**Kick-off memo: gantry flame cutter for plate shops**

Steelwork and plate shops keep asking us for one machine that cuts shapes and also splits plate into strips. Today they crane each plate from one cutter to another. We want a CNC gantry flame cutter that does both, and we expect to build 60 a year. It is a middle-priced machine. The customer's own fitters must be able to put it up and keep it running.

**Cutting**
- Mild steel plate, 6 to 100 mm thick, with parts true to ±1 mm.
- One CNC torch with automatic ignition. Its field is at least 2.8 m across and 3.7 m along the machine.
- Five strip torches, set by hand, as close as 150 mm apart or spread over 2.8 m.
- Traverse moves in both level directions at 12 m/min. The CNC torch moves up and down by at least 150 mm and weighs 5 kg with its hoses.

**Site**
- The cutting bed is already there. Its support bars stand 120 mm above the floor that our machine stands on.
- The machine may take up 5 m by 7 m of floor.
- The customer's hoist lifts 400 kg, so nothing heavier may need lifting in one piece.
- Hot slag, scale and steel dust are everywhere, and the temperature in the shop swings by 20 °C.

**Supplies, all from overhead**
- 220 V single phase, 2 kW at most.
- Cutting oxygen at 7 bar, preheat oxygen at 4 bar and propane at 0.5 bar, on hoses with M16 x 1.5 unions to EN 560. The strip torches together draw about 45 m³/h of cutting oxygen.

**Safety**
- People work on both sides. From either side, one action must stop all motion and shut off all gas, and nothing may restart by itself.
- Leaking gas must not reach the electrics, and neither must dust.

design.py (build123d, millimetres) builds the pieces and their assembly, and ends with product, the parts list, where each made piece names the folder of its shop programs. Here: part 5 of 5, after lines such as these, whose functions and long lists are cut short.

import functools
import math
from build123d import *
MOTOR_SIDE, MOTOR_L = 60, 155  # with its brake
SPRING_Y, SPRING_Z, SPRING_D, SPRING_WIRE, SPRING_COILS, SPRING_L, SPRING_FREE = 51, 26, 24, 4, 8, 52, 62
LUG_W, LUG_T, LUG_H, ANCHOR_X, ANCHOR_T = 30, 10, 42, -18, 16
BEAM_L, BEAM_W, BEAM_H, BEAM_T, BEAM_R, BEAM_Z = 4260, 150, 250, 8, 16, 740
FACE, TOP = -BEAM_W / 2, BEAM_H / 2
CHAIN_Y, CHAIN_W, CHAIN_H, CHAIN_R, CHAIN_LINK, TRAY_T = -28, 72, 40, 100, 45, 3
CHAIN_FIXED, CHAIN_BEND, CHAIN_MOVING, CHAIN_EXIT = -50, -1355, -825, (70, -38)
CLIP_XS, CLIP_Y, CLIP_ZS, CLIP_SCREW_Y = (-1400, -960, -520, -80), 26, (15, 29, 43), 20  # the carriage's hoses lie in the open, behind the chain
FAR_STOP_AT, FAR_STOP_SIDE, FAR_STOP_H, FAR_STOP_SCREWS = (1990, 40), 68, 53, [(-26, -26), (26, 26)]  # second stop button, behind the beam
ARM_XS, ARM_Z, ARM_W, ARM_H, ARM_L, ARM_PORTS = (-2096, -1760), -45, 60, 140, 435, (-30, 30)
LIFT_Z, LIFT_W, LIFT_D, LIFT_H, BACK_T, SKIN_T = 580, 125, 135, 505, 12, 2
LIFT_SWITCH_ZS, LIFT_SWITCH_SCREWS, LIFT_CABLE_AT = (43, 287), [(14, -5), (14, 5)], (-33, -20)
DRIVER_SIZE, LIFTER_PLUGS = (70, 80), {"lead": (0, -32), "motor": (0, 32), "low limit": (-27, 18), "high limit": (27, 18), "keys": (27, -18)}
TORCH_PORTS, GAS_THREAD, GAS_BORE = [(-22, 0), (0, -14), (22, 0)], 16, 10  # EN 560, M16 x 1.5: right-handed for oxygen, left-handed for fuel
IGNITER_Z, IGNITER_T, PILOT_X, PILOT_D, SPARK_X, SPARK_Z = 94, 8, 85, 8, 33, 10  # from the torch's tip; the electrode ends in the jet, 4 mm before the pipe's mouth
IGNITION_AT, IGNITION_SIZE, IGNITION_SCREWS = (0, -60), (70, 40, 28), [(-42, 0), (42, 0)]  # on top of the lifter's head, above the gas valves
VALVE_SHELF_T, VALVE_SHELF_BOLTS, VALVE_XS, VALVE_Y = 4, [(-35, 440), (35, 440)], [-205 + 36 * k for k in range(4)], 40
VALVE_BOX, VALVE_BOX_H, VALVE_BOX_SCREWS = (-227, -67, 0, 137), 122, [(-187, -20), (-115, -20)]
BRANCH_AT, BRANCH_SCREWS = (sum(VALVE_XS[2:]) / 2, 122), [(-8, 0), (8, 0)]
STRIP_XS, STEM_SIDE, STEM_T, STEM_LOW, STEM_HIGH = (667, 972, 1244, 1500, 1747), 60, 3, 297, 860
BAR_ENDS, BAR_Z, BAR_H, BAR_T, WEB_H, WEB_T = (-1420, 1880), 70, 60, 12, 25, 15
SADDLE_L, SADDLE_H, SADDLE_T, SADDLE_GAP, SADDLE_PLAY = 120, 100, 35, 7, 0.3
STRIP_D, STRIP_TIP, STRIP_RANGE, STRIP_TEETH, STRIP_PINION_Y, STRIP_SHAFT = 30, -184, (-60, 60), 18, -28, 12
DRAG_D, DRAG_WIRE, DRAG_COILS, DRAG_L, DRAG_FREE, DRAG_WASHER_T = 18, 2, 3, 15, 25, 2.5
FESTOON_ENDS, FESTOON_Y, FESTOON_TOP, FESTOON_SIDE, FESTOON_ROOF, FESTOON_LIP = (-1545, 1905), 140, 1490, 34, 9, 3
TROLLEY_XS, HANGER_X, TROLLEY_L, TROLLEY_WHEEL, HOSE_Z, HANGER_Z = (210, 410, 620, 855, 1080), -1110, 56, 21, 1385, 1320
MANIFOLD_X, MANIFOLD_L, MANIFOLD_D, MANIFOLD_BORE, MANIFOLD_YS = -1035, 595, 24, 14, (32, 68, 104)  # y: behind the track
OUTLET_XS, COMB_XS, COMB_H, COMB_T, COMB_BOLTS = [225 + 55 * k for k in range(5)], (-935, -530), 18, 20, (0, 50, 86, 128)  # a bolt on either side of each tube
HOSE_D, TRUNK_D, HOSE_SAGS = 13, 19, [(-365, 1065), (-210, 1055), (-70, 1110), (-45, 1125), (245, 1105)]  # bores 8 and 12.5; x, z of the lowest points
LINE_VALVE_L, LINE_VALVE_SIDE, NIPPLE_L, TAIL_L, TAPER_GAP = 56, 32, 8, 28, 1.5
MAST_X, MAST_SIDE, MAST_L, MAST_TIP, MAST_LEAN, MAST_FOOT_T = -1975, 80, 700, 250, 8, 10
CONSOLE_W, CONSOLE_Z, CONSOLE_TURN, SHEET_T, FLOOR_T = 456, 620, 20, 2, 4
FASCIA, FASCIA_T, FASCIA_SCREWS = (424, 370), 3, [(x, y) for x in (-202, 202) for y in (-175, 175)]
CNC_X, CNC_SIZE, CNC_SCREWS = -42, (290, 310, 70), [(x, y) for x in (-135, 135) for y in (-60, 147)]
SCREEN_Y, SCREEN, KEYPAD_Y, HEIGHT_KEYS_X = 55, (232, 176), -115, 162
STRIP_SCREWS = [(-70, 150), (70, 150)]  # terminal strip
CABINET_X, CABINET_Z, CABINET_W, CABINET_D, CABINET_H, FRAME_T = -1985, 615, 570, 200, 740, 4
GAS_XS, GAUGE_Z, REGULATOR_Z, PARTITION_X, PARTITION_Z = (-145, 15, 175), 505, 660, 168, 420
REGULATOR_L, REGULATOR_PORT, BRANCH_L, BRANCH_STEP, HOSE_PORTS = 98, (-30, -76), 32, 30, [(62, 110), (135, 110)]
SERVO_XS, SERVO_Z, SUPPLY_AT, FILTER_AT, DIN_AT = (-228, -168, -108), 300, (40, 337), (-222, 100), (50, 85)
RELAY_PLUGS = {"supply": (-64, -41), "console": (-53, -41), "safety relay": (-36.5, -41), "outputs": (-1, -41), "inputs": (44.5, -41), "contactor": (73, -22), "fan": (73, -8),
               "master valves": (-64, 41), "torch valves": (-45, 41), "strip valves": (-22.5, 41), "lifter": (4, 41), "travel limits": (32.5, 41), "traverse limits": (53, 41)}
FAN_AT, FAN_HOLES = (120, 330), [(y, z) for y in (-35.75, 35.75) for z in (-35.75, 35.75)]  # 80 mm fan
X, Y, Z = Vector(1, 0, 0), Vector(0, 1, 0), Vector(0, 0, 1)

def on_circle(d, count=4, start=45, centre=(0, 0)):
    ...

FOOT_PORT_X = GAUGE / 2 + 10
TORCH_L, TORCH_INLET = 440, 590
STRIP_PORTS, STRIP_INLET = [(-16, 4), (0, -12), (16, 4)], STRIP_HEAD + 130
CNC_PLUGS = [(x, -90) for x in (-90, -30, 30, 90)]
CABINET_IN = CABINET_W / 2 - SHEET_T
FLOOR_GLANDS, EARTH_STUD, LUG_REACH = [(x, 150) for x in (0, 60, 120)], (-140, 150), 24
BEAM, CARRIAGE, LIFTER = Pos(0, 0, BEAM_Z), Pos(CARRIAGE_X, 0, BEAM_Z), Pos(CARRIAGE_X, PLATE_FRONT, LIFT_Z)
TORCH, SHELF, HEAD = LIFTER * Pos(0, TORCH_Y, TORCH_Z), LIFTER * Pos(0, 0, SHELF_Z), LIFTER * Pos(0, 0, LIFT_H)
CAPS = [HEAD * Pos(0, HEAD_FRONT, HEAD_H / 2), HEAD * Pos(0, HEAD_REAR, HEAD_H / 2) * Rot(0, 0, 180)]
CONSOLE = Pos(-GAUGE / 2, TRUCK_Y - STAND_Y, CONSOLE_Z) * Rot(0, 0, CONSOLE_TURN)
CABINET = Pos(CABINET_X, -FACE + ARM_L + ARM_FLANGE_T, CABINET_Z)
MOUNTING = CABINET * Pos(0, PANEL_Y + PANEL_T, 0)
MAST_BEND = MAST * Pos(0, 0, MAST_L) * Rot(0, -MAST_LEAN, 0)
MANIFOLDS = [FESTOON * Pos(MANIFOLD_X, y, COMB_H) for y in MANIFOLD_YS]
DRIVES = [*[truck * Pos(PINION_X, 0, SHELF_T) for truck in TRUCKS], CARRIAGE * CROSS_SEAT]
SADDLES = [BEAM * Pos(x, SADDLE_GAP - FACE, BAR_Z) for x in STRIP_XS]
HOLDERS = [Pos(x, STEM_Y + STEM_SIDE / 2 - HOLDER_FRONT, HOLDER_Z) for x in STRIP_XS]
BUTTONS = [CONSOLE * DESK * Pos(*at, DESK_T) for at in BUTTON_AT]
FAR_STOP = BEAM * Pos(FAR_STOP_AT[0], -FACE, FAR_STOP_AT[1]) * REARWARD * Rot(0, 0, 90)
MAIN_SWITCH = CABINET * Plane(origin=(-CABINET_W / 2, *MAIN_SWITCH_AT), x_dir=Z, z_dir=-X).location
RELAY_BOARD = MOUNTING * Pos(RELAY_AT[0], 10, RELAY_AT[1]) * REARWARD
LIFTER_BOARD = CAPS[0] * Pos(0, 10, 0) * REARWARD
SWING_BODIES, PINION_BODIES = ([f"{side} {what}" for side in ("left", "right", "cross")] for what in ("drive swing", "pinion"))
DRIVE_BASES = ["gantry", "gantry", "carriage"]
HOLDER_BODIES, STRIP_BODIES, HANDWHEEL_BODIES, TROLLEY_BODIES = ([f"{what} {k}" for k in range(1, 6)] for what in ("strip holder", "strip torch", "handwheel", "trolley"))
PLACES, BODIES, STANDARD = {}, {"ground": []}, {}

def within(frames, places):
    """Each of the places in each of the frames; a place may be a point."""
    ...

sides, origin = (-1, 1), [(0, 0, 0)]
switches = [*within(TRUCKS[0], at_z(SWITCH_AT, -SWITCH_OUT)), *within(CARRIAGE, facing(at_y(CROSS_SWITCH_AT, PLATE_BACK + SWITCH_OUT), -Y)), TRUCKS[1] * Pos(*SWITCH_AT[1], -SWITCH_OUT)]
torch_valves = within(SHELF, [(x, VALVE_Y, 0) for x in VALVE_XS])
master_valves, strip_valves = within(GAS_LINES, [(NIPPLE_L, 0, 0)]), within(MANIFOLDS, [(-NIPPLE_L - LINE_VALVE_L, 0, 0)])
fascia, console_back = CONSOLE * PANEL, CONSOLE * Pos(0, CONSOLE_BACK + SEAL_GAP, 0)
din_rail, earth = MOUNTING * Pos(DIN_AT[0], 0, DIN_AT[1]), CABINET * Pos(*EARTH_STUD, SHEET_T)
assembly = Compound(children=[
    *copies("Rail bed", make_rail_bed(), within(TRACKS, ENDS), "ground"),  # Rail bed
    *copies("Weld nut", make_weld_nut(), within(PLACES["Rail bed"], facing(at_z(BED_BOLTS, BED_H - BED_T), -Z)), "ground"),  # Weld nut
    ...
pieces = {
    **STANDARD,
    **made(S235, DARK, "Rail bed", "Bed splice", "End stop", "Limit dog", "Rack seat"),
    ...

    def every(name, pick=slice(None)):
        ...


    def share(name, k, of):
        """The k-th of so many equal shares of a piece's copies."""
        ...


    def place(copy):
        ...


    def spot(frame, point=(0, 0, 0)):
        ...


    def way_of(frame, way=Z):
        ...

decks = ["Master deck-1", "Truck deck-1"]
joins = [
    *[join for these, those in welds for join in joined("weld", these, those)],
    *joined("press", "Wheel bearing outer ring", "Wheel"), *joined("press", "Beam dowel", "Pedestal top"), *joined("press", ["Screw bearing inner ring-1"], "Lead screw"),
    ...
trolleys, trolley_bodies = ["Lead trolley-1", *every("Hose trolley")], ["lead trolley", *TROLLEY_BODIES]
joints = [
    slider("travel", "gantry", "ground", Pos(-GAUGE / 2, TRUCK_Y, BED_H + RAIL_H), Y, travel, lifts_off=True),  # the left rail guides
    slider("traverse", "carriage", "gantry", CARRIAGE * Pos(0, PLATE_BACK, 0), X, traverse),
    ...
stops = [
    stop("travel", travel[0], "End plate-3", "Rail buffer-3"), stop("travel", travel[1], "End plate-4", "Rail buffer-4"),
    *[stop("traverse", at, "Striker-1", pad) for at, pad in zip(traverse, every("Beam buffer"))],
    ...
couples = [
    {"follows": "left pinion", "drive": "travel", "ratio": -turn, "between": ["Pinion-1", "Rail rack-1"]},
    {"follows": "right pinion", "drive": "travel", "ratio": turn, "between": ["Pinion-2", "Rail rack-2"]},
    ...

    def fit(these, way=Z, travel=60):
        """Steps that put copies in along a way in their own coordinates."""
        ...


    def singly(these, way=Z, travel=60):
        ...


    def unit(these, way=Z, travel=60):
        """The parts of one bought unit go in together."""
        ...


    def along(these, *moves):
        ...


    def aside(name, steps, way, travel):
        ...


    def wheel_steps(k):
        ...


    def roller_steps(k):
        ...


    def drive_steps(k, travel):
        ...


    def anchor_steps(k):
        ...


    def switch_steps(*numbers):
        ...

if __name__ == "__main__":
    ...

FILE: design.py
    def truck_steps(k):
        mine = lambda name: share(name, k, 2)
        steps = [*fit([decks[k]]), *fit(mine("Wheel cheek"), -Z), *fit(mine("Truck inner side"), -Z), *fit(mine("Truck rib") + mine("End rib"), -Z, 260), *fit(mine("Truck outer side"), X), *fit(mine("Drive shelf"), -Z),
                 *fit(mine("Pedestal side")), *fit(mine("Pedestal slope"), Y, 120), *fit(mine("Pedestal top"))]
        if k == 0:
            steps += [*fit("Console post"), *fit("Console collar", Z, 80), *fit("Console flange"), *fit(["Large cable bush-1"], Z, 250)]
        steps += [*fit(mine("Beam dowel")), *wheel_steps(2 * k), *wheel_steps(2 * k + 1), *anchor_steps(k)]
        steps += switch_steps(5) if k else [*roller_steps(0), *roller_steps(1), *switch_steps(1, 2)]
        steps += [*drive_steps(k, 520), *fit(mine("Door spacer")), *fit(mine("Truck door"), X), *fit(mine("Door screw"))]
        # The side rollers are set and locked on the rail, through the end ribs, before the end plates close them.
        return [*aside(("left truck", "right truck")[k], steps, Z, 200), *fit(mine("End plate")[:1], -Y), *fit(mine("End plate")[1:], Y), *fit(mine("End plate screw")),
                *fit(mine("Wiper"), Y), *fit(mine("Wiper sleeve")), *fit(mine("Wiper keeper"), Y), *fit(mine("Wiper screw"))]

    def strip_steps(k):
        mine = lambda name: share(name, k, 5)
        steps = [*fit(mine("Stem")), *fit(mine("Saddle"), -Y), *fit(mine("Torch holder"), Y), *fit(mine("Stem plug")), *unit([*mine("Strip torch"), *mine("Strip nozzle")], Z, 230),
                 *fit(mine("Torch circlip"), -Z, 140), *fit(mine("Strip pinion"), Z, 100), *fit(mine("Drag washer"), -Z), *fit(mine("Drag spring"), -Z),
                 *fit(mine("Handwheel"), -Z), *fit(mine("Handwheel screw, thread lock")), *fit(mine("Torch lock screw"))]
        path = [[BAR_ENDS[0] - SADDLE_L / 2 - 10 - STRIP_XS[k], 0, 0], [0, 300, 0]]
        return [{"group": f"strip station {k + 1}", "steps": steps}, {"put": [f"@strip station {k + 1}"], "path": path}, *fit(mine("Saddle clamp screw")), *fit(mine("Saddle lock screw"))]

    track_steps = [
        *[step for k in range(4) for step in aside(f"bed {k + 1}", [*fit([f"Rail bed-{k + 1}"]), *fit(share("Weld nut", k, 4)), *fit([] if k % 2 else [f"Bed splice-{k // 2 + 1}"], -Z)], Z, 80)],
        *fit("Levelling screw", Z, 90),
        *singly("Rail"), *fit(every("Fishplate")[::2], -X), *fit(every("Fishplate")[1::2], X), *fit("Fish bolt"), *fit("Fish nut"),
        *fit("Rack seat", X), *fit("Rail rack", X), *fit("Rail rack screw"), *fit("Rail clamp", X), *fit("Clamp bolt"), *fit("Push screw"), *fit("Limit dog", X), *fit("Dog screw"),
        *fit("End stop", Y), *fit("End stop bolt"), *fit("Rail buffer"),
    ]
    beam_steps = [
        *fit("Beam"), *[step for k, rib in enumerate(every("Beam rib")) for step in fit([rib], X * sides[k % 2], 300)], *fit(["Beam foot-1"]), *fit(["Beam foot-2"], -Z),
        *fit("Cross rack seat", -Y), *fit("Stop block", -Y), *fit("Chain tray"), *fit("Strip web", Y), *fit("Cabinet arm", Y), *fit("Arm flange", Y),
        *fit("Guide seat", -Y), *fit("Seat screw"), *fit("Seat jack screw"), {"put": every("Seat bedding"), "in_place": "poured"},
        *fit("Guide rail"), *fit("Guide screw"), *fit("Cross rack"), *fit("Cross rack screw"), *fit("Beam buffer"), *singly(every("Guide block")[::-1], -X, 1450),
        *fit("Strip bar", Y), *fit("Strip bar screw"), *[step for k in reversed(range(5)) for step in strip_steps(k)], *fit("Bar stop screw"),
        *fit(every("Cable bush")[:1]), *fit(every("Cable bush")[1:3], Z, ARM_L + 30), *fit(every("Large cable bush")[1:]),
        *fit("Hose clip"), *fit("Hose clip screw"), *unit(["Stop station-1", "Far stop button-1"]), *fit("Stop station screw"),
    ]
    slide_steps = [*fit("Lifter slide"), *fit("Ball bush", Z, 80), *fit("Bush circlip"), *unit(["Lead nut-1", "Lead screw-1"], Z, 160), *fit("Lead nut screw")]
    lifter_steps = [
        *fit("Bottom block"), *fit("Guide rod"), *fit(every("Buffer ring")[:2], Z, 320),
        *aside("slide", [*slide_steps, *unit(["Screw bearing outer ring-1", "Screw bearing inner ring-1"], -Z)], Z, 330),
        *fit("Ram", -Z, 170), *fit("Ram washer"), *fit("Ram screw"), *fit(every("Buffer ring")[2:]), *fit("Top block"), *fit("Rod screw"),
        *unit(["Screw bearing outer ring-2", "Screw bearing inner ring-2"]), *fit("Screw spacer"), *fit("Screw lock nut, thread lock"), *fit("Bearing keeper"), *fit("Motor pillar"), *fit("Coupling"),
        *aside("lift motor", [*fit("Motor mount"), *unit(["Lift motor-1", "Lift motor shaft-1"]), *fit("Lift motor screw")], Z, 60), *fit("Mount screw"), *fit("Coupling screw, thread lock"),
        *aside("lifter back", [*fit("Lifter back"), *fit("Lift limit switch", -Y), *fit("Lift switch screw")], Y, 60), *fit("End block screw"),
    ]
    carriage_steps = [
        *aside("carriage", [*fit("Carriage plate"), *fit("Striker", Y), *fit("Striker screw"), *anchor_steps(2), *drive_steps(2, 80), *switch_steps(3, 4)], -Y, 80), *fit("Block screw"),
        *aside("lifter", lifter_steps, -Y, 200), *fit("Lifter bolt"),
        *fit("Lifter cover", -Y, 140), *fit("Lifter cover screw"), *fit("Lifter head"), *fit("Head screw, thread lock"), *fit("Hole plug"), *fit("Ignition unit"), *fit("Ignition screw"),
        *aside("head front", [*fit("Head front"), *fit(share("Head clinch nut", 0, 2), Z, 20), *fit("Board standoff", -Z), *fit("Lifter board"), *fit("Lifter board screw"), *fit(["Height keypad-1"])], -Y, 60),
        *aside("head cap", [*fit("Head cap"), *fit(share("Head clinch nut", 1, 2), Z, 20), *fit(["Cable gland-1"]), *fit(["Gland nut-1"])], Y, 60), *fit("Head cap screw"),
        *aside("valves", [*fit("Valve shelf"), *fit("Torch solenoid valve"), *fit("Torch valve screw"), *fit("Fuel branch"), *fit("Branch screw")], Y, 60),
        *fit("Shelf screw, thread lock"),
        *fit("Drag chain", Z, 60), *fit("Chain screw"), *fit("Chain end screw, thread lock"), *fit("Chain end nut"), *fit("Valve cover", Z, 160), *fit("Valve cover screw"),
        *fit("Torch arm", -Z), *unit(["Cutting torch-1", "Cutting nozzle-1"], Z, 280), *fit("Torch arm screw"), *fit("Flashback arrestor"),
        *aside("igniter", [*fit("Igniter bracket"), *fit("Pilot pipe", -Z), *fit("Pilot screw"), *fit("Pilot valve"), *fit("Spark electrode", Z, 90)], -Z, 110), *fit("Bracket screw"), *fit("Fuel arrestor"),
    ]
    festoon_steps = [
        *[step for k in range(3) for step in aside(f"post {k + 1}", [*fit([f"Post foot-{k + 1}"]), *fit([f"Post-{k + 1}"]), *fit([f"Post arm-{k + 1}"])], Z, 60)], *fit("Post screw"),
        *fit("Festoon track", Y, 80), *fit("Eye bolt"), *singly(trolleys, X, 3200), *fit("Track stop screw"), *fit(every("Manifold clamp")[::2], -Z),
        *[step for k in range(3) for step in aside(f"manifold {k + 1}", [*fit([f"Manifold-{k + 1}"]), *fit(share("Hose fitting", k, 3)), *fit([f"Manifold plug-{k + 1}"]),
                                                                         *fit([f"Nipple-{k + 1}"]), *unit([f"Manifold valve-{k + 1}", f"Manifold valve coil-{k + 1}"], -X), *fit([f"Trunk fitting-{k + 1}"])], Z, 80)],
        *fit(every("Manifold clamp")[1::2]), *fit("Manifold screw"), *fit("Manifold bolt"), *fit("Manifold nut"),
        *aside("mast", [*fit("Mast foot"), *fit("Mast"), *fit("Mast top"), *fit("Mast cap"), *fit("Tow pad"), *fit("Mains inlet")], Z, 60), *fit("Mast screw"),
        *fit("Oxygen hose clamp"), *fit("Fuel hose and lead clamp"), *fit("Tow bolt, thread lock", Z, 90),
    ]
    cabinet_case = [
        *fit("Cabinet body"), *fit("Plate standoff", -Z), *fit("Partition", Z, 760), *fit("Cabinet floor", -Z), *fit("Cabinet lid"), *fit("Cabinet frame", Y), *fit("Hose bush"),
        *fit(every("Cable gland")[1:]), *fit(every("Gland nut")[1:]), *fit("Earth stud"), *fit("Earth lock washer"), *fit("Earth lug"), *fit("Earth nut"),
    ]
    panel_steps = [
        *fit("Mounting plate"), *fit("Servo drive", Y), *fit("Power supply", Y), *fit("Mains filter", Y), *fit("Device screw"), *fit("Mounting rail", Y), *fit("Mounting rail screw"),
        *fit("Circuit breaker", Y), *fit("Contactor", Y), *fit("Safety relay", Y), *fit("Terminal row", Y), *fit("Relay standoff"), *fit("Relay board"), *fit("Relay board screw"),
    ]

    def gas_line_steps(k, regulator):
        steps = [*fit([regulator]), *fit([f"Nipple-{k + 4}"]), *unit([f"Master solenoid valve-{k + 1}", f"Master valve coil-{k + 1}"], X), *fit([f"Gas outlet tee-{k + 1}"], X)]
        return aside(f"gas line {k + 1}", steps, Y, 240)

    def filter_steps(k):
        return [*unit([f"Filter grille-{k + 1}", f"Filter mat-{k + 1}"]), *fit(share("Fan screw", k, 2))]

    cabinet_steps = [
        *aside("cabinet", cabinet_case, Y, 60), *along(["Cabinet doubler-1"], Y * 20, Z * 20, Y * 220), *along(["Cabinet doubler-2"], Y * 20, Z * 480, X * -30, Y * 220),
        *along("Cabinet bolt", Y * 40, Z * 15, Y * 200), *fit(every("Cable bush")[3:], Z, 220), *along("Fan", X * 30, Y * 140), *filter_steps(0),
        *aside("mounting plate", panel_steps, Y, 220), *fit("Mounting plate screw", Z, 220), *[step for k in (1, 2) for step in unit([f"Pressure gauge-{k}", f"Gauge dial-{k}"])],
        *unit(["Fuel gauge-1", "Fuel gauge dial-1"]), *fit("Gauge screw"), *fit("Gauge nut", Z, 200), *unit(["Main switch body-1", "Main switch handle-1"]), *along("Main switch contacts", X * 25, Y * 120),
        *[step for k, regulator in enumerate([*every("Regulator"), "Fuel regulator-1"]) for step in gas_line_steps(k, regulator)],
        *fit("Regulator nut"), *fit("Regulator knob"), *fit("Gas inlet", Z, 120), *fit("Fuel inlet", Z, 120), *fit("Gas cover", Y), *fit("Gas cover screw"),
        *aside("cabinet back", [*fit("Cabinet back"), *fit("Cabinet clinch nut"), *fit("Cabinet gasket", -Y), *fit("Gasket sleeve", -Z), *filter_steps(1)], Y, 60), *fit("Cabinet back screw"),
    ]
    console_steps = [
        *aside("console", [*fit("Console front"), *fit("Console clinch nut", Z, 20), *fit("Console floor", -Z), *fit(["Console side-1"], -X), *fit(["Console side-2"], X), *fit("Console jamb", Y), *fit("Terminal strip"), *fit("Terminal strip screw")], Z, 60),
        *fit("Console bolt"), *fit("Console cable bush"), *fit("Desk plate"), *[step for k in (1, 2) for step in unit([f"Push button body-{k}", f"Push button-{k}"])],
        *unit(["Stop button body-1", "Emergency stop button-1"]), *along([*every("Contact block"), "Stop contact block-1"], way_of(BUTTONS[0], Z * -20), *[way_of(CONSOLE, way) for way in (Y * 130, Z * 60, Y * 320)]), *aside("console back", [*fit("Console back"), *fit("Console gasket", -Y), *fit("Console sleeve", -Z)], way_of(CONSOLE, Y), 60), *fit("Console back screw"),
        *aside("fascia", [*fit("Fascia"), *unit(["Controller-1", "Screen-1"], -Z), *fit("Controller screw"), *fit("Keypad"), *fit(["Height keypad-2"])], way_of(fascia), 120), *fit("Fascia screw"),
    ]
    order = [
        *track_steps, *truck_steps(0), *truck_steps(1), *aside("beam", beam_steps, Z, 400), *fit("Beam bolt"), *fit("Beam cover", X), *fit("Beam cover screw"),
        *carriage_steps, *festoon_steps, *cabinet_steps, *console_steps,
    ]

    # ------------------------------------------------------------ cables and hoses
    def on(body, frame, *points, aside=(0, 0, 0)):
        return [(body, (frame * Pos(*p)).position + Vector(aside)) for p in points]

    def cable(d, finish, corners, radius=0):
        """A run through (body, point) corners, each rounded to the cable's bending radius."""
        legs = [b[1] - a[1] for a, b in zip(corners, corners[1:])]
        wants = [0, *[(radius or 3.6 * d) * math.tan(math.radians(a.get_angle(b)) / 2) for a, b in zip(legs, legs[1:])], 0]
        fits = [min(1, leg.length / (a + b + 1e-9)) for leg, a, b in zip(legs, wants, wants[1:])]
        takes = [0, *[want * min(a, b) for want, a, b in zip(wants[1:], fits, fits[1:])], 0]
        through = []
        for leg, (first, start), (second, end), a, b in zip(legs, corners, corners[1:], takes, takes[1:]):
            way = leg.normalized()
            for body, point in ((first, start + way * a), (second, end - way * b)):
                if not through or math.dist(through[-1][1], point) > 1:
                    through.append([body, [round(v, 1) for v in point], [round(v, 3) for v in way]])
        return {"d": d, "finish": finish, "through": through}

    def lane(k):
        """Thirteen cables lie side by side whichever way they run."""
        outer = [Vector(15, 16, 0), Vector(-15, -16, 0), Vector(0, 16, 15), Vector(0, -16, -15)]
        return outer[k - 9] if k > 8 else Vector(k % 3 - 1, k // 3 % 3 - 1, (k + k // 3) % 3 - 1) * 8

    world, wiring = Pos(), CABINET_D - 28
    low_run, high_run = (BEAM_Z + TOP + TRAY_T + CHAIN_H / 2 + z for z in (0, 2 * CHAIN_R))

    def in_cabinet(frame, point, n=0):
        """From a terminal out to the wiring space in front of the devices."""
        end = (CABINET.inverse() * frame * Pos(*point)).position
        return on("gantry", CABINET, end, (end.X, wiring + n, end.Z))

    def to_beam(terminal, k, port):
        """From a terminal through the cabinet's left arm into the beam."""
        x, z = ARM_XS[0], BEAM_Z + ARM_Z + ARM_PORTS[port]
        return [*in_cabinet(*terminal, n=lane(k).Y), *on("gantry", world, (x, CABINET.position.Y + wiring, z), (x, 0, z), aside=lane(k))]

    def down_pedestal(side, k, z):
        x, y = on_circle(34, 10, 0, (side * FOOT_PORT_X, 0))[k]
        return on("gantry", world, (x - 40 * (side > 0), y, BEAM_Z - 60), (x, y, BEAM_Z - TOP + 5), (x, y, z)) if side > 0 else on("gantry", world, (x, y, BEAM_Z + ARM_Z - 20), (x, y, z))

    def through_chain(y, z):
        """Through the drag chain, in a lane of its section: cables before the dividers, hoses behind them."""
        reach = CHAIN_R - z
        return [*on("gantry", world, (CHAIN_FIXED - 50, CHAIN_Y + y, low_run + z)),
                *on("gantry", world, *[(CHAIN_BEND - reach * math.sin(a) / math.cos(math.pi / 12), CHAIN_Y + y, low_run + CHAIN_R - reach * math.cos(a) / math.cos(math.pi / 12))
                                       for a in (math.pi * (n + 0.5) / 6 for n in range(6))]),
                *on("carriage", world, (CHAIN_MOVING - 60, CHAIN_Y + y, high_run - z))]

    def to_carriage(terminal, k):
        column, row = 8.5 * (k % 3 - 1), 1 - k // 3 * 2
        x, y = CHAIN_EXIT[0] + 5 * row, CHAIN_EXIT[1] + column
        return [*to_beam(terminal, k, 1), *on("gantry", world, (CHAIN_EXIT[0] - 90, 0, BEAM_Z - 15), aside=lane(k)),
                *on("gantry", world, (x, y, BEAM_Z + 20), (x, y, low_run + 14 + 6 * row), (CHAIN_FIXED + 30, CHAIN_Y - 15.5 + column, low_run + 7 * row)), *through_chain(column - 15.5, 7 * row)]

    def out_of_floor(terminal, k):
        return [*in_cabinet(*terminal), *on("gantry", CABINET, (*FLOOR_GLANDS[k], 60), (*FLOOR_GLANDS[k], -55))]

    def coil_links(valves):
        return [cable(3, "black rubber", [*into("gantry", a, (LINE_VALVE_L / 2 + 20, 0, 50), X, 22)[::-1], *into("gantry", b, (LINE_VALVE_L / 2 + 20, 0, 40), X, 22)]) for a, b in zip(valves, valves[1:])]

    def to_console(terminal, k, port, hole, lane_k):
        """Down the left pedestal, along the truck and up the post."""
        post = CONSOLE.position
        return [*to_beam(terminal, k, port), *down_pedestal(-1, hole, 420),
                *on("gantry", world, (post.X, -10, 326), (post.X, post.Y, 332), (post.X, post.Y, CONSOLE_Z + 70), aside=lane(lane_k))]

    servos = within(MOUNTING, [(x, 0, SERVO_Z) for x in SERVO_XS])
    power, feedback, signal, line = ([(servo, (x, 125, z)) for servo in servos] for x, z in ((-12, -50), (12, -45), (12, 10), (-12, 5)))
    breaker, contactor, safety, terminals = (place(f"{name}-1") for name in ("Circuit breaker", "Contactor", "Safety relay", "Terminal row"))
    supply, line_filter, controls, ignition = (place(f"{name}-1") for name in ("Power supply", "Mains filter", "Controller", "Ignition unit"))
    plug = {name: (RELAY_BOARD, (*at, 1.6)) for name, at in RELAY_PLUGS.items()}
    sockets = [(0, -MOTOR_SIDE / 2 - 14, z) for z in (70, MOTOR_L - 15)]

    def link(d, first, second, finish="grey rubber"):
        return cable(d, finish, [*in_cabinet(*first), *in_cabinet(*second)[::-1]])

    def into(body, frame, point, way, length=40):
        """The last straight stretch, which comes from way."""
        return on(body, frame, Vector(point) + way * length, point)

    # Electrics
    # 220 V AC, 10 A: mast inlet, terminal row, main switch, breaker C10, filter; then the 24 V supply, and through the contactor the three servo drives (2.8 A each, 5.6 A peak).
    # 24 V DC, 8.8 A: from the supply through the relay board's fuse to the controller (1 A), the fan (0.1 A) and the safety relay (0.1 A).
    # Stop circuit: two NC contacts each in the console's stop button and in the far one lie in the safety relay's two channels. Its three contacts feed the
    #   valve relays (3.6 A), the lifter board (1.5 A) with the servos' brakes (1 A), and the contactor's coil (0.15 A), so either button cuts all four drives, closes the brakes and shuts all gas. After a stop or
    #   a loss of mains nothing returns until the left green button resets the relay, through the contactor's mirror contact. The right one starts the controller's cycle.
    # Servo motors: each from its drive by a 4 x 0.75 lead, with a pair more that feeds the brake from the relay board; each encoder to its drive by a shielded lead; each drive to the controller by a pulse lead.
    # Lift motor (1.5 A) and its encoder: lifter board, by the lifter lead in the drag chain; the two lift limit switches and the keys on the head: lifter board.
    #   The upper switch, which is the lift's home, and the middle key go on to the controller by the same lead.
    # Travel and traverse limit switches, and the right truck's home switch, by which the controller squares the beam: relay board, and on by the control lead.
    # Three master valves (1 A in all) on one relay; three manifold valves (0.33 A each) and four torch valves (0.25 A each) on a relay each; the ignition unit (0.5 A)
    #   with the pilot valve: relay board, by the valve leads. A high-tension lead goes from the ignition unit to the electrode.
    # A lead with several cores is drawn once, to one of the terminals that it serves
    # Earth: mains lead, terminal row, stud in the cabinet's floor, and a core in each motor lead; a bonding lead goes with the hoses to the sliding strip stations.
    cables = [
        cable(8, "black rubber", [*to_beam((terminals, (-26, 31, 18)), 6, 0), *on("gantry", world, (MAST_X, 0, BEAM_Z - 60)), *on("gantry", MAST_BEND, (0, 0, 0), (0, 0, MAST_TIP - 10))]),
        link(7, (breaker, (0, 50, -31)), (line_filter, (0, 40, -30))), link(7, (line_filter, (12, 40, 30)), (contactor, (0, 63, 30))),
        link(6, (line_filter, (-12, 40, 30)), (supply, (-88, 16, 40))), *[link(7, (contactor, (11 * k - 11, 63, -30)), end) for k, end in enumerate(line)],
        link(6, (supply, (-88, 16, -20)), plug["supply"]), link(4, plug["contactor"], (contactor, (17, 63, 30))),
        link(6, plug["safety relay"], (safety, (0, 77, 38))), link(3, (safety, (-7.5, 77, -38)), (contactor, (17, 63, -30))),
        link(7, (terminals, (-18, 31, -18)), (MAIN_SWITCH, (-5, 20, -40))), link(7, (MAIN_SWITCH, (5, 20, -40)), (breaker, (0, 50, 31))),
        cable(4, "green rubber", [*in_cabinet(terminals, (-26, 31, -18), -10), *into("gantry", earth, (LUG_REACH, 0, 3.2), X, 39)]),
        cable(3, "red rubber", [*in_cabinet(*plug["fan"]), *on("gantry", CABINET, (20 - CABINET_IN, wiring, FAN_AT[1] + 65), (15 - CABINET_IN, FAN_AT[0] + 30, FAN_AT[1] + 65), (15 - CABINET_IN, FAN_AT[0] + 30, FAN_AT[1] + 40))]),
        cable(5, "black rubber", [*out_of_floor(plug["master valves"], 2), *on("gantry", CABINET, (255, 168, -55), (255, 168, 590)), *into("gantry", master_valves[2], (LINE_VALVE_L / 2, -15, 40), -Y, 30)]),
        cable(6, "black rubber", [*out_of_floor(plug["strip valves"], 1), *on("gantry", world, (-1680, 620, 570), (-1345, 330, 740), (-1345, 300, 1100), (-1390, 285, 1420)),
                                  *into("gantry", strip_valves[2], (LINE_VALVE_L / 2 - 20, 0, 40), -X, 250)], 60),
        *coil_links(master_valves), *coil_links(strip_valves),
        cable(5, "grey rubber", [*to_beam((safety, (7.5, 77, -38)), 10, 0), *on("gantry", world, (FAR_STOP_AT[0] - 180, -16, BEAM_Z + ARM_Z + ARM_PORTS[0] + 20), (FAR_STOP_AT[0] - 60, -16, BEAM_Z + FAR_STOP_AT[1])),
                                 *into("gantry", FAR_STOP, (0, 0, 0), -Z, 90)]),
        cable(4, "black rubber", [*to_beam(plug["travel limits"], 9, 0), *on("gantry", world, (FOOT_PORT_X - 200, 16, BEAM_Z - 20)), *down_pedestal(1, 3, 440),
                                  *on("gantry", switches[4], (-20, -40, 300), (-20, -30, 205), (0, 0, 150), (0, 0, 52))]),
        *[cable(3, "black rubber", [*into("carriage", a, (0, 17, 62), Y, 16)[::-1], *into("carriage", b, (0, 17, 45), Y, 16)]) for a, b in zip(torch_valves, torch_valves[1:])],
    ]
    for k, (d, ends, socket) in enumerate(zip((7, 6), (power, feedback), sockets)):
        for n, side in enumerate(sides):
            beam_run = on("gantry", world, (FOOT_PORT_X - 200, 0, BEAM_Z - 20), aside=lane(2 * n + k)) if side > 0 else []
            motor = place(f"Servo motor-{n + 1}")
            cables.append(cable(d, "orange rubber" if k == 0 else "grey rubber", [*to_beam(ends[n], 2 * n + k, 0), *beam_run, *down_pedestal(side, 1 + k, 520),
                                *on("gantry", motor, (0, socket[1] - 60 + 25 * k, 200)), *into(SWING_BODIES[n], motor, socket, -Y, 60 - 25 * k)]))
        cables.append(cable(d, "black rubber", [*to_carriage(ends[2], k), *on("carriage", world, (CHAIN_MOVING - 10 - 8 * k, CHAIN_Y - 20, high_run + 45), (CHAIN_MOVING - 8 * k, -130, high_run + 20), (CHAIN_MOVING - 8 * k, -150, 900)),
                                                *into(SWING_BODIES[2], place("Servo motor-3"), socket, -Y, 66 + 8 * k)]))
    for k, switch in enumerate(switches[:2]):
        cables.append(cable(4, "black rubber", [*to_beam(plug["travel limits"], 4 + k, 0), *down_pedestal(-1, 3 + k, 440), *on("gantry", switch, (-20, -40 * sides[k], 300), (-20, -30 * sides[k], 205), (0, 0, 150), (0, 0, 52))]))
    for k, switch in enumerate(switches[2:4]):
        x = switch.position.X if k else CHAIN_MOVING - 16
        cables.append(cable(4, "black rubber", [*to_carriage(plug["traverse limits"], 2 + k), *on("carriage", world, (CHAIN_MOVING - 24, CHAIN_Y - 10, high_run + 40), (CHAIN_MOVING - 16, -95 - 6 * k, high_run + 10), (CHAIN_MOVING - 16, -95 - 6 * k, 930)),
                                                *on("carriage", world, *([(x, -101, 930), (x, -185, 930)] if k else [(x, -185, 760), (x, -185, switch.position.Z)])), *into("carriage", switch, (0, 0, 52), Z, 26)]))
    cables += [
        cable(7, "black rubber", [*to_carriage(plug["torch valves"], 4), *on("carriage", torch_valves[0], (-45, 62, 50)), *into("carriage", torch_valves[0], (0, 17, 50), Y, 35)]),
        cable(7, "black rubber", [*to_carriage(plug["lifter"], 5), *on("carriage", HEAD, (-200, 126, 50), (0, 126, 50), (0, -60, 50)), *into("carriage", LIFTER_BOARD, (*LIFTER_PLUGS["lead"], 1.6), Z, 50)]),
        cable(5, "black rubber", [*into("carriage", LIFTER_BOARD, (*LIFTER_PLUGS["motor"], 1.6), Z, 40)[::-1], *on("carriage", HEAD, (5, -92, 50), (5, -92, -45), (0, -66, -45))]),
        *[cable(3, "black rubber", [*into("carriage", LIFTER_BOARD, (*LIFTER_PLUGS[name], 1.6), Z, 30)[::-1], *on("carriage", HEAD, (-6, -88 - 4 * k, 40), (-6, -88 - 4 * k, -25), (-33, -80, -60)),
                                    *on("carriage", LIFTER, (LIFT_CABLE_AT[0] + 3.4 * (k - 0.5), LIFT_CABLE_AT[1], 380), (LIFT_CABLE_AT[0] + 3.4 * (k - 0.5), LIFT_CABLE_AT[1], z), (-9, -BACK_T - 5, z))])
          for k, (name, z) in enumerate(zip(("low limit", "high limit"), LIFT_SWITCH_ZS))],
        cable(1.5, "grey rubber", [*on("carriage", CAPS[0], (0, 0, -20), (0, 6, -20), (43, 6, -20), (43, 32, -20)), *into("carriage", LIFTER_BOARD, (*LIFTER_PLUGS["keys"], 1.6), Z, 20)]),
        cable(4, "grey rubber", [*into("carriage", torch_valves[3], (15, 0, 50), X, 14)[::-1], *on("carriage", SHELF, (VALVE_BOX[1], 48, 8), (LIFT_W / 2 + 14, 48, 8)),
                                 *into("carriage", ignition, (IGNITION_SIZE[0] / 2, 14, IGNITION_SIZE[2] - 10), X, 42)]),
        cable(6, "red rubber", [*into("carriage", ignition, (IGNITION_SIZE[0] / 2 + 2, 0, IGNITION_SIZE[2] - 10), X, 45)[::-1], *on("carriage", LIFTER, (85, -60, 400)),
                                *on("torch slide", TORCH, (80, 50, 420), (SPARK_X + 12, 0, 210), (SPARK_X, 0, 165), (SPARK_X, 0, IGNITER_Z + IGNITER_T + 30))]),

        *[cable(d, "grey rubber", [*to_console(terminal, k, port, 5 + n, n), *into("gantry", controls, (*at, -CNC_SIZE[2] - 7), -Z, 60)])
          for n, (d, terminal, k, port, at) in enumerate(zip((6, 6, 6, 8), (*signal, plug["outputs"]), (7, 8, 6, 7), (0, 0, 1, 1), CNC_PLUGS))],
        cable(6, "grey rubber", [*to_console(plug["console"], 8, 1, 9, 4), *on("gantry", CONSOLE, (-35, STRIP_SCREWS[0][1], 70), (-35, STRIP_SCREWS[0][1], FLOOR_T + 12))]),
        cable(6, "grey rubber", [*to_console((safety, (0, 77, -38)), 9, 1, 0, 5), *on("gantry", CONSOLE, (-15, STRIP_SCREWS[0][1], 80), (-15, STRIP_SCREWS[0][1], FLOOR_T + 12))]),
        cable(5, "grey rubber", [*on("gantry", CONSOLE, (-55, STRIP_SCREWS[0][1], FLOOR_T + 12), (-55, STRIP_SCREWS[0][1], 200)), *into("gantry", controls, (-100, -30, -CNC_SIZE[2]), -Z, 50)]),
        *[cable(4, "grey rubber", [*on("gantry", CONSOLE, (5 + 20 * k, STRIP_SCREWS[0][1], FLOOR_T + 12), (5 + 20 * k, STRIP_SCREWS[0][1], 55)), *into("gantry", button, (0, 20, -40), Y, 50)]) for k, button in enumerate(BUTTONS)],
        cable(1, "grey rubber", on("gantry", fascia, (CNC_X, KEYPAD_Y, FASCIA_T), (CNC_X, KEYPAD_Y, 0))),
        cable(2, "grey rubber", on("gantry", fascia, (HEIGHT_KEYS_X, 0, FASCIA_T), (HEIGHT_KEYS_X, 0, -40), (CNC_X + CNC_SIZE[0] / 2, 0, -40))),
    ]

    # Gas: cutting oxygen, preheat oxygen and fuel each pass an arrestor, a regulator and a master valve, screwed one into the next, then branch to the carriage's
    #   valves and to a manifold's valve. No hose enters the beam or the electrics' room. The shop's supply hoses and mains lead come from an overhead festoon
    #   to the clamps on the mast, and go on slack to their inlets
    # Five torches take 45 m3/h of cutting oxygen at 7 bar; bores of 10 mm and trunk hoses of 12.5 mm lose 0.4 bar of it.
    # Ear clips hold the hoses on their tails, and ties hold cables and hoses at both ends of the drag chain; neither is drawn
    hose, trunk = functools.partial(cable, HOSE_D), functools.partial(cable, TRUNK_D)
    colours = ("#c2304e rubber", "#3b3a55 rubber", "#b5365a rubber")

    def down_shaft(k, tail, lane_y, shaft_x, port, spread):
        """From a tee's tail over the partition, down beside it and out through a bush."""
        x, y, z = (CABINET.inverse() * place(f"Gas outlet tee-{k + 1}") * Pos(*tail)).position
        level, (out_y, out_z) = PARTITION_Z + 22, on_circle(spread, 3, 210, HOSE_PORTS[port])[-k]
        over = [(x, y, level), (x + 100, lane_y, level), (shaft_x, lane_y, level)] if k < 2 else [(x, y, z - 25), (shaft_x, y, PARTITION_Z - 30)]
        return on("gantry", CABINET, (x, y, z), *over, (shaft_x, out_y, out_z), (CABINET_IN + 130, out_y, out_z))

    for k, (colour, x) in enumerate(zip(colours, GAS_XS)):
        lane_y, lane_z = ((23, 7.5), (16, -6.5), (8.5, 7.5))[k]
        clip_z = BEAM_Z + TOP + CLIP_ZS[(1, 0, 2)[k]]
        to_valve = [(VALVE_XS[k] - 50, 124 - 3 * k, 13 + 14 * k), (VALVE_XS[k], 124, 13), (VALVE_XS[k], VALVE_Y + 36, 13)]
        to_branch = [(-215, 100, 28), (-185, 112, 100), (*BRANCH_AT, 100), (*BRANCH_AT, 44)]
        cables += [
            hose(colour, on("gantry", CABINET, (x, 36, REGULATOR_Z - 46), (x, 36, GAUGE_Z + 27))),
            hose(colour, [*down_shaft(k, (BRANCH_L + 20, 0, BRANCH_STEP), 146 - 18 * k, (215, 229, 215)[k], 1, 17),
                          *on("gantry", world, (-1530 + 14 * k, 260, 760), (-1530, 120, clip_z), (-1500, CLIP_Y, clip_z), (CLIP_XS[-1] + 50, CLIP_Y, clip_z), (70, 72, clip_z), (170, 72, clip_z),
                              (170, CHAIN_Y + lane_y - 6, clip_z), (CHAIN_FIXED + 30, CHAIN_Y + lane_y, low_run + lane_z)),
                          *through_chain(lane_y, lane_z), *on("carriage", SHELF, *(to_valve if k < 2 else to_branch))]),
            hose(colour, [*on("carriage", SHELF, (VALVE_XS[k], VALVE_Y - 36, 13), (VALVE_XS[k], -70, 13)),
                          *on("torch slide", TORCH, (TORCH_PORTS[k][0] - 50, 20, 800), (*TORCH_PORTS[k], 730), (*TORCH_PORTS[k], TORCH_INLET + 62))], 80),
            trunk(colour, [*down_shaft(k, (BRANCH_L + TAIL_L, 0, 0), 32 + 23 * k, (205, 222, 205)[k], 0, 23),
                           *on("gantry", world, (-1410 + 20 * k, 330, 740), (-1410 + 20 * k, 300, 1080), (-1440 + 20 * k, FESTOON_Y + MANIFOLD_YS[k] + 20, 1400)),
                           *on("gantry", MANIFOLDS[k], (-310, 0, 22), (-160, 0, 0)), *on("gantry", strip_valves[k], (-NIPPLE_L - TAIL_L, 0, 0))]),
        ]
        for n, (outlet, trolley, holder, (sag_x, sag_z)) in enumerate(zip(OUTLET_XS, TROLLEY_XS, HOLDERS, HOSE_SAGS)):
            start, apart, stem = MANIFOLD_X + outlet, (0, (HOSE_D + 0.5) * (k - 1), 0), holder.position
            plumb = lambda x: FESTOON_Y + MANIFOLD_YS[k] + (apart[1] - MANIFOLD_YS[k]) * (x - start) / (trolley - start)  # a loop hangs in the plane of its two ends
            lows = (start + 0.45 * (sag_x - start), sag_z + 10), (sag_x + 0.2 * (trolley - sag_x), sag_z - 10)
            cables.append(hose(colour, [
                *on("gantry", MANIFOLDS[k], (outlet, 0, -MANIFOLD_D / 2 - TAPER_GAP - 27), (outlet, 0, -150)),
                *on("gantry", world, *[(x, plumb(x), z) for x, z in lows]),
                *on(TROLLEY_BODIES[n], world, (trolley - 130, FESTOON_Y, HOSE_Z + 3), (trolley + 110, FESTOON_Y, HOSE_Z + 3), aside=apart),
                *on(HOLDER_BODIES[n], world, (trolley + 0.6 * (stem.X - trolley), FESTOON_Y + 0.6 * (stem.Y - FESTOON_Y), 1090), aside=apart),
                *into(STRIP_BODIES[n], holder, (*STRIP_PORTS[k], STRIP_TIP + STRIP_INLET + 20), Z, 270)], 300))
    cables += [
        *[hose(colours[2], on("carriage", SHELF, (x, BRANCH_AT[1] - 25, 13), (x, VALVE_Y + 36, 13))) for x in VALVE_XS[2:]],
        cable(10, "black rubber", [*on("carriage", SHELF, (VALVE_XS[3], VALVE_Y - 36, 13), (VALVE_XS[3], -110, 13)),
                                   *on("torch slide", TORCH, (-40, 60, 780), (50, 55, 600), (70, 40, 420)), *into("torch slide", place("Fuel arrestor-2"), (0, 0, 72), Z, 60)], 80),
        cable(8, "black rubber", [*out_of_floor((terminals, (26, 31, -18)), 0), *on("gantry", world, (-1680, 590, 565), (-1190, 320, 700), (-1165, 290, 900), (-1135, FESTOON_Y + 50, 1110)),
                                  *on("lead trolley", world, (HANGER_X - 35, FESTOON_Y, HANGER_Z + 3), (HANGER_X + 35, FESTOON_Y, HANGER_Z + 3)), *on("gantry", world, (-890, FESTOON_Y, 1090), (-300, FESTOON_Y, 1040)),
                                  *on(TROLLEY_BODIES[0], world, (TROLLEY_XS[0] - 130, FESTOON_Y + 7, HOSE_Z + 12), (TROLLEY_XS[0] + 110, FESTOON_Y + 7, HOSE_Z + 12)),
                                  *on(HOLDER_BODIES[0], SADDLES[0], (-180, 45, 280), (-45, 25, 130), (-45, 25, SADDLE_H / 2))], 120),
    ]

    flows = [{"of": gas, "bar": bar, "in": spot(valve, (2 - NIPPLE_L - TAIL_L, 0, 0)), "out": spot(frame, (OUTLET_XS[-1], 0, -MANIFOLD_D / 2 - 25)), "bore": 4.5}
             for (gas, bar), frame, valve in zip((("oxygen", 7), ("oxygen", 4), ("propane", 0.5)), MANIFOLDS, strip_valves)]
    push_force = 1400  # N: 1.27 N m x 25 x 0.88 at the pinion's pitch circle; the drives are limited to twice that
    product = {
        "name": "CNC gantry flame cutter with five strip torches",
        "yearly": 60,
        "pieces": pieces,
        "bodies": BODIES,
        "joins": joins,
        "joints": joints,
        "stops": stops,
        "couples": couples,
        "springs": [*[{"copy": f"Mesh spring-{k + 1}", "from": [base, spot(frame, (LUG_T + SPRING_L, SPRING_Y, SPRING_Z))], "to": [body, spot(frame, (LUG_T, SPRING_Y, SPRING_Z))]}
                      for k, (base, body, frame) in enumerate(zip(DRIVE_BASES, SWING_BODIES, DRIVES))],
                    *[{"copy": copy, "from": [wheel, spot(place(copy))], "to": [holder, spot(place(copy), (0, 0, DRAG_L))]} for copy, wheel, holder in zip(every("Drag spring"), HANDWHEEL_BODIES, HOLDER_BODIES)]],
        "slings": [["Drag chain-1", "gantry", "carriage"]],  # a chain of hinged links that rolls over as the carriage moves
        "drives": [
            *[{"joint": joint, "by": [f"Servo motor-{k}", f"Gearbox shaft-{k}"], "rated": push_force, "peak": 2 * push_force, "speed": 200, "brake": True} for k, joint in ((1, "travel"), (2, "travel"), (3, "traverse"))],
            {"joint": "lift", "by": ["Lift motor-1", "Lift motor shaft-1"], "rated": 300, "peak": 400, "speed": 20, "brake": False},  # peak: at the bridge's limit of 2 A
        ],
        "tools": [{"on": "Cutting nozzle-1", "at": spot(TORCH), "payload_kg": 5}],
        "cables": cables,
        "order": order,
        "show": [
            {"move": {"travel": -500, "traverse": -500, "lift": 130}, "seconds": 1.2},
            {"move": {"lift": -30}, "seconds": 0.7},
            {"move": {"traverse": 1300}, "seconds": 1.5, "steady": True},
            {"move": {"travel": -1300}, "seconds": 0.9, "steady": True},
            {"move": {"traverse": -500, "travel": -500}, "seconds": 1.5, "steady": True},
            {"move": {"lift": 130}, "seconds": 0.6},
            {"move": {"travel": 0, "traverse": 0, "lift": 0}, "seconds": 1},
        ],
        "stands": False,
        "mounted": every("Rail bed"),
        "spec": {"grams": 1350000, "volts": 220, "watts": 2000, "flows": flows},
    }
